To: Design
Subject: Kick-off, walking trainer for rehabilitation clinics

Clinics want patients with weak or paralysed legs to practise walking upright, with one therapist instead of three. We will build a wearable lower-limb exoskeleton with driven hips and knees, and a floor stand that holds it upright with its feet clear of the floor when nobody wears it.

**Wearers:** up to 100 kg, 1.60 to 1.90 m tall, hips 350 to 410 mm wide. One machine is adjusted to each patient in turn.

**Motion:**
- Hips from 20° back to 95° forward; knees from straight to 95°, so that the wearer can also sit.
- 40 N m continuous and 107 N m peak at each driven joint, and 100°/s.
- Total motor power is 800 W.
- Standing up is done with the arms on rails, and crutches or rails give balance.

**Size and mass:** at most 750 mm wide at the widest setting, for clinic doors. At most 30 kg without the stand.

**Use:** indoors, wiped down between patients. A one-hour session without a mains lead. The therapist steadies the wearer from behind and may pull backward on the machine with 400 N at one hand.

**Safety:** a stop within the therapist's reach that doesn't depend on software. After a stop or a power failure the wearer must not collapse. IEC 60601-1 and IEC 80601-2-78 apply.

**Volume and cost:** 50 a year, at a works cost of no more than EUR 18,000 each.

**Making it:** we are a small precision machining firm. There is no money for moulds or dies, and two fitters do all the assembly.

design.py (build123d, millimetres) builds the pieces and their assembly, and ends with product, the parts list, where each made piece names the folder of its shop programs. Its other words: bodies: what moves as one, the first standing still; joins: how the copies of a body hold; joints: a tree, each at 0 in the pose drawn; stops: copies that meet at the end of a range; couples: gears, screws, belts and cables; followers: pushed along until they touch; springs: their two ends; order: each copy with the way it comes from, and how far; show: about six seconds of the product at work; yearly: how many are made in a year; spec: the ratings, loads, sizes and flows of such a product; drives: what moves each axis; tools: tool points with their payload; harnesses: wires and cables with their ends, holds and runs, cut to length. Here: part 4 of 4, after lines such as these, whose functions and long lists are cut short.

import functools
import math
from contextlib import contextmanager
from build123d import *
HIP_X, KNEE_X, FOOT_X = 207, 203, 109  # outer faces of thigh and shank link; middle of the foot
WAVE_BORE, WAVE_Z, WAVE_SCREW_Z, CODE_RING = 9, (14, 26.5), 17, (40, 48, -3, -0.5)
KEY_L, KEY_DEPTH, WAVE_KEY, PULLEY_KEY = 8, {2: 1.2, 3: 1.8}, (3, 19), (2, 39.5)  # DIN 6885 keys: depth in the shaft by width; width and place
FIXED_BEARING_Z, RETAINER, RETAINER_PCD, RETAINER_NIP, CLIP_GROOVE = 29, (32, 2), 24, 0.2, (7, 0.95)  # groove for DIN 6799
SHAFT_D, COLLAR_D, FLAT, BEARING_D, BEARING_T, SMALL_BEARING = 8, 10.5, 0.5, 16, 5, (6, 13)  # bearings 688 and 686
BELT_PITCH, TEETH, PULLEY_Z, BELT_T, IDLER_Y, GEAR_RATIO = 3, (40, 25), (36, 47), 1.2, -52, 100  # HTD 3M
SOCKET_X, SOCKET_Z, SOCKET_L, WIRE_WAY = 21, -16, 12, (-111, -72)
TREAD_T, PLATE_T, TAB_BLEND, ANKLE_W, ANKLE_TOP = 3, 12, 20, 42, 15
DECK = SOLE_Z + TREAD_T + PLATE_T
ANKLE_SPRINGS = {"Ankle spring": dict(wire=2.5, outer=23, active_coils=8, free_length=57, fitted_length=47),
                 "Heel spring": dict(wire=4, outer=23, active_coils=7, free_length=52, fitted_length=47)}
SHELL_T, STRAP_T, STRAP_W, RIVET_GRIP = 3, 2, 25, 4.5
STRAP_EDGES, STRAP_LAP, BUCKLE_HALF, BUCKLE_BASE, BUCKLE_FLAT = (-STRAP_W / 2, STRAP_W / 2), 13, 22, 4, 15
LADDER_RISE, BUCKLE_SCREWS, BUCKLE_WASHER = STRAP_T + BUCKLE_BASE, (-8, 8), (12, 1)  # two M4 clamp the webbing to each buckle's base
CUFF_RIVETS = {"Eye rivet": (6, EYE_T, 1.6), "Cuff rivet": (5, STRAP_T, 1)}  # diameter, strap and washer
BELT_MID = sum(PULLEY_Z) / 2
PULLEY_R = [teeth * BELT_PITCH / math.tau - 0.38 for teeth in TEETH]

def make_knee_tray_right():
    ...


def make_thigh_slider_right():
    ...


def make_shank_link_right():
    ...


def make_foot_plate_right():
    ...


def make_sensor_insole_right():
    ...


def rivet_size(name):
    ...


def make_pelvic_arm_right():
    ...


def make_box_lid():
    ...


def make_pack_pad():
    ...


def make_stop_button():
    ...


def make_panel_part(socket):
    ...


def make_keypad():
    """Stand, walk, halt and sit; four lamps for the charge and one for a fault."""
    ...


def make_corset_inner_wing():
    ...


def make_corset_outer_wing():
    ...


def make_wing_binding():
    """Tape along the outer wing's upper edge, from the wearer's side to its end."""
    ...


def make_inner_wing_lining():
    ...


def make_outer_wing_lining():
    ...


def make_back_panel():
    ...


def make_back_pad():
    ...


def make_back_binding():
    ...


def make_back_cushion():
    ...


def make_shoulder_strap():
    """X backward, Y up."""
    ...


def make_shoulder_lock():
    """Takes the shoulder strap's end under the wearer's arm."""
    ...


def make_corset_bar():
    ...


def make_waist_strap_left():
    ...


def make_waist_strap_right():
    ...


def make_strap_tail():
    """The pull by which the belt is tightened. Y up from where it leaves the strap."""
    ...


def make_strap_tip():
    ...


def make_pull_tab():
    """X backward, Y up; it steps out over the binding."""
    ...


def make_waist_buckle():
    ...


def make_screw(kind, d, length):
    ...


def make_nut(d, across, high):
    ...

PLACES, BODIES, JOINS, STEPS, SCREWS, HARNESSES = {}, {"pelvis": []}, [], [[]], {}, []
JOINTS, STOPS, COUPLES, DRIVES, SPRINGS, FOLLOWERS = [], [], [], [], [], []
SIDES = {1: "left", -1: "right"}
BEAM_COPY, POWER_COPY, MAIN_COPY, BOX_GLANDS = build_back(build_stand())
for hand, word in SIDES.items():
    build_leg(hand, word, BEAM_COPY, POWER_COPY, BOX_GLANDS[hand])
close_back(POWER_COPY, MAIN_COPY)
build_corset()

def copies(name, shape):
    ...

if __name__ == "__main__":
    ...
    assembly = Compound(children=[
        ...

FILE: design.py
        *copies("Pelvic arm right", make_pelvic_arm_right()),  # Pelvic arm right
        *copies("Thigh slider right", make_thigh_slider_right()),  # Thigh slider right
        *copies("Shank link right", make_shank_link_right()),  # Shank link right
        *copies("Knee tray right", make_knee_tray_right()),  # Knee tray right
        *copies("Foot plate right", make_foot_plate_right()),  # Foot plate right
        *copies("Sensor insole right", make_sensor_insole_right()),  # Sensor insole right
        *copies("Box lid", make_box_lid()),  # Box lid
        *copies("Pack pad", make_pack_pad()),  # Pack pad
        *copies("Keypad", make_keypad()),  # Keypad
        *copies("Emergency stop button", make_stop_button()),  # Emergency stop button
        *copies("Panel nut M22", make_nut(22, 26, 3)),  # Panel nut M22
        *copies("Power switch", make_panel_part(False)),  # Power switch
        *copies("Panel nut M16", make_nut(16, 19, 3)),  # Panel nut M16
        *copies("Charge socket", make_panel_part(True)),  # Charge socket
        *copies("Corset inner wing", make_corset_inner_wing()),  # Corset inner wing
        *copies("Corset outer wing", make_corset_outer_wing()),  # Corset outer wing
        *copies("Back panel", make_back_panel()),  # Back panel
        *copies("Inner wing lining", make_inner_wing_lining()),  # Inner wing lining
        *copies("Outer wing lining", make_outer_wing_lining()),  # Outer wing lining
        *copies("Back pad", make_back_pad()),  # Back pad
        *copies("Shoulder strap", make_shoulder_strap()),  # Shoulder strap
        *copies("Waist strap left", make_waist_strap_left()),  # Waist strap left
        *copies("Waist strap right", make_waist_strap_right()),  # Waist strap right
        *copies("Wing binding", make_wing_binding()),  # Wing binding
        *copies("Back binding", make_back_binding()),  # Back binding

        *copies("Pull tab", make_pull_tab()),  # Pull tab
        *copies("Waist buckle", make_waist_buckle()),  # Waist buckle
        *copies("Strap tip", make_strap_tip()),  # Strap tip
        *copies("Strap tail", make_strap_tail()),  # Strap tail
        *copies("Corset bar", make_corset_bar()),  # Corset bar
        *copies("Shoulder lock", make_shoulder_lock()),  # Shoulder lock
        *copies("Button screw M5x12", make_screw("Button", 5, 12)),  # Button screw M5x12
        *copies("Back cushion", make_back_cushion()),  # Back cushion
    ])

GREY, BLACK, CLOTH, WEBBING = "#3b3c42 anodised", "#1a1a1c plastic", "#222223 fabric", "#151516 fabric"
AL6, AL7, STAINLESS, STEEL = "aluminium 6061-T6", "aluminium 7075-T6", "stainless steel 303", "alloy steel 42CrMo4"
handed = lambda *names: [f"{name} {side}" for name in names for side in SIDES.values()]
MADE = [(AL7, GREY, ["Thigh link", "Thigh cap", "Ankle block", *handed("Ankle rocker", "Thigh slider", "Shank link", "Pelvic arm")]),
        (AL6, GREY, ["Crossbeam", "Cuff knuckle", "Shin bracket", "Corset bar"]),
        (AL6, "#1a1a1c anodised", ["Handle", "Shin band", "Ankle band"]), (AL7, "#1a1a1c anodised", ["Back plate", *handed("Foot plate")]), (AL6, "black paint", ["Box lid"]),
        (AL6, "aluminium", ["Drive housing", "End shield"]), (AL7, "aluminium", ["Gear housing"]),
        ("aluminium 6063-T6", "aluminium", ["Stand post", "Stand bar", "Stand base", "Stand leg"]),
        (STEEL, "blackened steel", ["Output hub", "Clamp ring", "Cup washer", "Input shaft", "Bearing retainer", "Ankle pin"]), (STEEL, "chrome", ["Shank rod"]),  # bar as sold, quenched and tempered
        (STAINLESS, "stainless steel", ["Rotor shaft", "Idler eccentric"]), (STEEL, "blackened steel", [name + " plunger" for name in ANKLE_SPRINGS]),
        ("stainless steel 304", "blackened steel", ["Width tube"]), ("spring steel", "blackened steel", list(ANKLE_SPRINGS)),
        ("PA12", "#08080b gloss paint", ["Drive cover"]), ("PA12", "#3b3c42 paint", ["Joint dome", "Handle collar"]),
        ("PA12", BLACK, ["Hip tray", *handed("Knee tray"), "Encoder bracket", "Back box", "Heel cradle", "Lead clip", "Thigh shell", "Shin shell", "Ankle shell", "Stand shoe", *handed("Stand hook")]),
        ("rubber", "black rubber", ["Tread", "Toe piece", "Ankle apron"]),
        ("foam", "grey foam", ["Pack pad"]),
        # padded spacer fabric
        ("fabric", CLOTH, [*handed("Thigh pad", "Shin pad"), "Ankle pad", "Buckle pad", "Shin buckle pad", "Tendon pad", "Instep pad", "Inner wing lining", "Outer wing lining", "Back pad"]),
        ("fabric", CLOTH, ["Corset inner wing", "Corset outer wing", "Back panel"]),
        ("fabric", "#2e2e31 fabric", ["Back cushion"]), ("fabric", "#38393c fabric", ["Shoulder strap"]),
        ("fabric", WEBBING, ["Thigh strap", "Shin strap", "Ankle strap", "Instep strap", *handed("Waist strap"), "Strap tail", "Strap tip", "Pull tab", "Wing binding", "Back binding"]),
        ("FR4", "green", ["Drive board", "Power board", "Main board"])]


def bought(name, grams, finish="steel", material="steel", **more):
    return {"bought": name, "grams": grams, "finish": finish, "material": material, **more}


def thread(male, d, pitch, a, b):
    return [{"male": male, "d": d, "pitch": pitch, "from": a, "to": b}]


GEAR, MOTOR = "strain wave reducer set size 20, 100:1, 52 N m rated, 107 N m repeated peak, 191 N m momentary", "frameless brushless motor 69 x 13, 24 V 200 W, 0.45 N m"
BRAKE, MAIN_BEARING = "spring-applied brake 48 x 12, 24 V 8 W, 0.8 N m", "crossed roller bearing RB3510"
BUCKLE = "screw-on ratchet buckle, two M4, with 25 mm ladder strap"
STANDARDS = {"Cap": "ISO4762 M", "Button": "ISO7380 M", "Countersunk": "ISO10642 M", "Set": "ISO4026 M", "Tapping": "TAPPING "}
BOUGHT = {
    "Flexspline": bought(GEAR, 35), "Circular spline": bought(GEAR, 110),
    "Wave generator": bought(GEAR, 105, threads=thread(False, 3, 0.5, [10, 0, WAVE_SCREW_Z], [WAVE_BORE / 2 + 1.2, 0, WAVE_SCREW_Z])),
    "Stator": bought(MOTOR, 170, "copper"), "Rotor": bought(MOTOR, 20), "Brake": bought(BRAKE, 130, "blackened steel"), "Brake hub": bought(BRAKE, 13),
    "Main bearing outer": bought(MAIN_BEARING, 75), "Main bearing inner": bought(MAIN_BEARING, 55),
    "Shaft seal": bought("shaft seal 42 x 52 x 4", 5, "black rubber", "rubber NBR"),
    **{name: bought(f"timing pulley HTD 3M, {teeth} teeth, 9 wide, with keyway", grams, "aluminium", "aluminium", threads=thread(False, 3, 0.5, [r - 1.3, 0, BELT_MID], [SHAFT_D / 2, 0, BELT_MID]))
       for name, teeth, r, grams in zip(("Large pulley", "Small pulley"), TEETH, PULLEY_R, (32, 12))},
    "Toothed belt": bought("timing belt HTD 291-3M-9", 7, "black rubber", "rubber CR"),
    "Code ring": bought("magnetic code ring 48 x 40 x 2.5", 9, "blackened steel"), "Read head": bought("absolute magnetic read head, SSI, 3.3 V", 5, BLACK, "plastic"),
    "Motor encoder": bought("on-axis magnetic encoder module 35 x 16, SSI, 3.3 V", 3, "green plastic", "plastic"), "Encoder magnet": {"bought": "MAGNET 6x2.5"},
    **{f"Bearing {size} {race}": {"bought": f"BEARING {size}"} for size in (686, 688) for race in ("inner", "outer")}, "Idler bearing": {"bought": "BEARING 6802"},
    "Stop pin": bought("hardened dowel pin 5 m6 x 16, 60 HRC", 2.5), "Thrust button": bought("hardened rest button, crowned, 10 x 3 on a 5 shank, 58 HRC", 2.3),
    "Shaft clip": {"bought": f"DIN6799 {CLIP_GROOVE[0]}"}, "End washer": bought("washer 3.2 x 12 x 1.5", 1.2), "Buckle washer": bought("large washer 4.3 x 12 x 1", 0.8),
    # m6 pins in H7 holes with retaining compound; pins, seal and bushes are drawn at their nominal size
    **{f"Dowel {size}": {"bought": f"ISO2338 {size}"} for size in ("3x8", "6x10", "6x70")},
    **{f"Key {width}x{width}x{KEY_L}": bought(f"parallel key DIN 6885 A {width} x {width} x {KEY_L}", width / 7) for width in KEY_DEPTH},
    "Inner shim": bought("shim ring DIN 988 35 x 45 x 0.3", 1.5), "Outer shim": bought("shim ring 54 x 60 x 0.3", 1.2),
    "Wave washer": bought("wave spring washer for a 16 mm bearing, 1.3 high when free, 20 N at 0.6", 0.2, material="spring steel"),  # drawn flat
    **{f"Washer M{d}": {"bought": f"ISO7089 M{d}"} for d in (5, 6, 8)}, "Pin washer": bought("washer 6.4 x 17 x 1.6", 2.4, "blackened steel"), "Lock nut M5": {"bought": "ISO7040 M5"},
    "Insert M3": {"bought": "INSERT M3x5"}, "Rivet": {"bought": f"RIVET 4x{RIVET_GRIP}"}, **{name: {"bought": "RIVET {}x{}".format(*rivet_size(name))} for name in CUFF_RIVETS},
    "Cable gland": {"bought": "GLAND M12", "finish": BLACK},
    "Gland nut": bought("gland lock nut M12x1.5", 1, BLACK, "PA6", threads=thread(False, 12, 1.5, [0, 0, 0], [0, 0, 4])),
    "Foot socket": bought("push-pull socket size 00, 4 pins", 3, "chrome", "brass", threads=thread(True, 7, 0.5, [0, 0, 0], [0, 0, -SOCKET_L])),
    "Foot plug": bought("push-pull plug size 00, 4 pins", 5, "chrome", "brass"),
    "Ankle bush": bought("flanged steel-backed PTFE bush 12 x 14 x 11", 4),
    **{f"Sensor insole {side}": bought(f"force-sensing insole, {side}, with lead", 60, "#242425 rubber", "rubber") for side in SIDES.values()},
    "Corner bracket": bought("die-cast corner bracket 38 x 38 x 28", 25, "aluminium", "aluminium"),
    "Slot nut": bought("slot nut M6 for 8 mm slot", 8, "zinc steel", threads=thread(False, 6, 1, [0, 0, 1.5], [0, 0, -5])),
    "Grip": bought("ribbed handle grip for 22 mm tube", 50, "black rubber", "rubber"),
    **{f"{kind} ladder strap": bought(BUCKLE, grams, BLACK, "PA6") for kind, grams in (("Thigh", 19), ("Shin", 15), ("Ankle", 13), ("Instep", 11))},
    "Ratchet buckle": bought(BUCKLE, 35, "#101012 anodised", "aluminium", threads=[row for x in BUCKLE_SCREWS for row in thread(False, 4, 0.7, [x, 0, -BUCKLE_BASE], [x, 0, 0])]),
    "Waist buckle": bought("side-release buckle 50 mm", 30, BLACK, "acetal (POM)"),
    "Shoulder lock": bought("ladder lock 60 mm", 7, BLACK, "acetal (POM)"),
    "Keypad": bought("self-adhesive membrane keypad, 4 keys and 5 lamps, I2C, 3.3 V, with lead", 8, "dark grey plastic", "PET"),
    "Battery pack": bought("lithium-ion pack 7S2P 25.55 V 5.7 Ah with protection and thermistor", 740, "blue plastic", "plastic"),
    "Emergency stop button": bought("emergency stop button 22 mm, latching, 2 NC, 24 V 3 A, with leads", 35, "red plastic", "plastic", threads=thread(True, 22, 1, [0, 0, 0], [0, 0, -12])),
    "Power switch": bought("latching push switch 16 mm, 36 V 3 A, with leads", 14, "stainless steel", threads=thread(True, 16, 1, [0, 0, 0], [0, 0, -10])),
    "Charge socket": bought("charge socket 16 mm, 2 pins, 30 V 13 A, with leads", 14, "chrome", "brass", threads=thread(True, 16, 1, [0, 0, 0], [0, 0, -10])),
    **{f"Panel nut M{d}": bought(f"panel nut M{d}x1", 3, "chrome", "brass", threads=thread(False, d, 1, [0, 0, 0], [0, 0, 3])) for d in (16, 22)},
    **{name: {"bought": f"{STANDARDS[kind]}{d}x{length}", "finish": "blackened steel"} for name, (kind, d, length) in SCREWS.items()}}


def stride(lead_side, trail_side):
    pose = lambda *angles: dict(zip((f"{side} {joint}" for side in (lead_side, trail_side) for joint in ("hip", "knee", "ankle")), angles))
    return [{"move": pose(46, 66, 10, -4, 0, 4), "seconds": 0.9}, {"move": pose(28, 6, 0, -12, 0, 12), "seconds": 0.7}, {"move": pose(0, 0, 0, 0, 0, 0), "seconds": 0.7}]


# Supply and stop circuit
#   BAT   two 7S2P packs that share the load, 21 to 29.4 V, each with a 20 A fuse on AWG12 and a thermistor (the drives don't start without both);
#         charged at 7 A through the lid's socket, AWG16, a 10 A fuse and a diode
#   VSW   BAT through a 2 A fuse and the lid's switch, 1.5 A, on contacts of 2 A and more; feeds the logic of all boards and both contacts of the stop button
#   LEFT, RIGHT  BAT through a 20 A fuse and a 30 A relay each, on AWG12 to hip and knee: 16 A a leg at rated power, held to 20 A by the drives. The coils and the
#         precharge hang on the stop button's first contact; the main board switches both, and reads each leg's voltage to find a short
#         or a welded contact. Above 31.2 V a chopper burns the braking energy that the packs don't take
#   RUN   VSW through the stop button's second contact, 1.0 A: each brake is drawn open at full voltage and then held at 17 V.
#         Without RUN the brakes close and all four bridges short their windings.
#         Without VSW, or without any supply, three further transistors on each drive board short them, held on by the motor's own voltage
#   Each drive board: bus J1 and J2 (XT60), signals J8 and J9 (PH 4), motor J3 (MR30; 8 A, 20 A peak), brake J4 (PH 2), motor encoder J5 (SH 4), output encoder J6 (ZH 4),
#         insole J7 (GH 4). Like sockets carry like nets. J7 stays free on a hip, one pair of bus sockets on a knee.
#         The two encoders are compared: a jumped tooth of the belt stops the machine
#   Main board: commands by radio or from the lid's keypad (J2), whose lamps and the buzzer warn of low charge and faults
product = {
    "name": "Lower-limb rehabilitation exoskeleton",
    "yearly": 50,
    "pieces": {**{name: {"folder": name.lower().replace(" ", "_"), "material": material, "finish": finish} for material, finish, names in MADE for name in names}, **BOUGHT},
    "bodies": BODIES, "joins": JOINS, "joints": JOINTS, "stops": STOPS, "couples": COUPLES, "springs": SPRINGS, "followers": FOLLOWERS, "drives": DRIVES,
    "tools": [{"on": f"Foot plate {side}-1", "at": [s * FOOT_X, 0, DECK], "payload_kg": 7} for s, side in SIDES.items()],  # a 100 kg wearer's leg, as felt at the foot
    "harnesses": HARNESSES,
    "order": STEPS[0],
    "show": [*stride("left", "right"), *stride("right", "left"), *stride("left", "right")],
    "spec": {"grams": 28800, "volts": 25.55, "watts": 800, "size": [720, None, 1394],
             "loads": [*({"joint": "left " + joint, "newton_metres": 107} for joint in ("hip", "knee")), {"on": "Handle-1", "newtons": 400, "way": [0, 1, 0]},
                       # the knee's peak torque as the cuffs feel it; wearer and machine on the ball of one foot
                       *({"on": f"{kind} shell-1", "newtons": newtons, "way": [0, way, 0]} for kind, newtons, way in (("Thigh", 370, 1), ("Shin", 1090, -1), ("Ankle", 720, 1))),
                       {"on": "Foot plate left-1", "newtons": 1220, "way": [0, 0, 1], "at": [FOOT_X, -130, DECK - PLATE_T]}]},
}
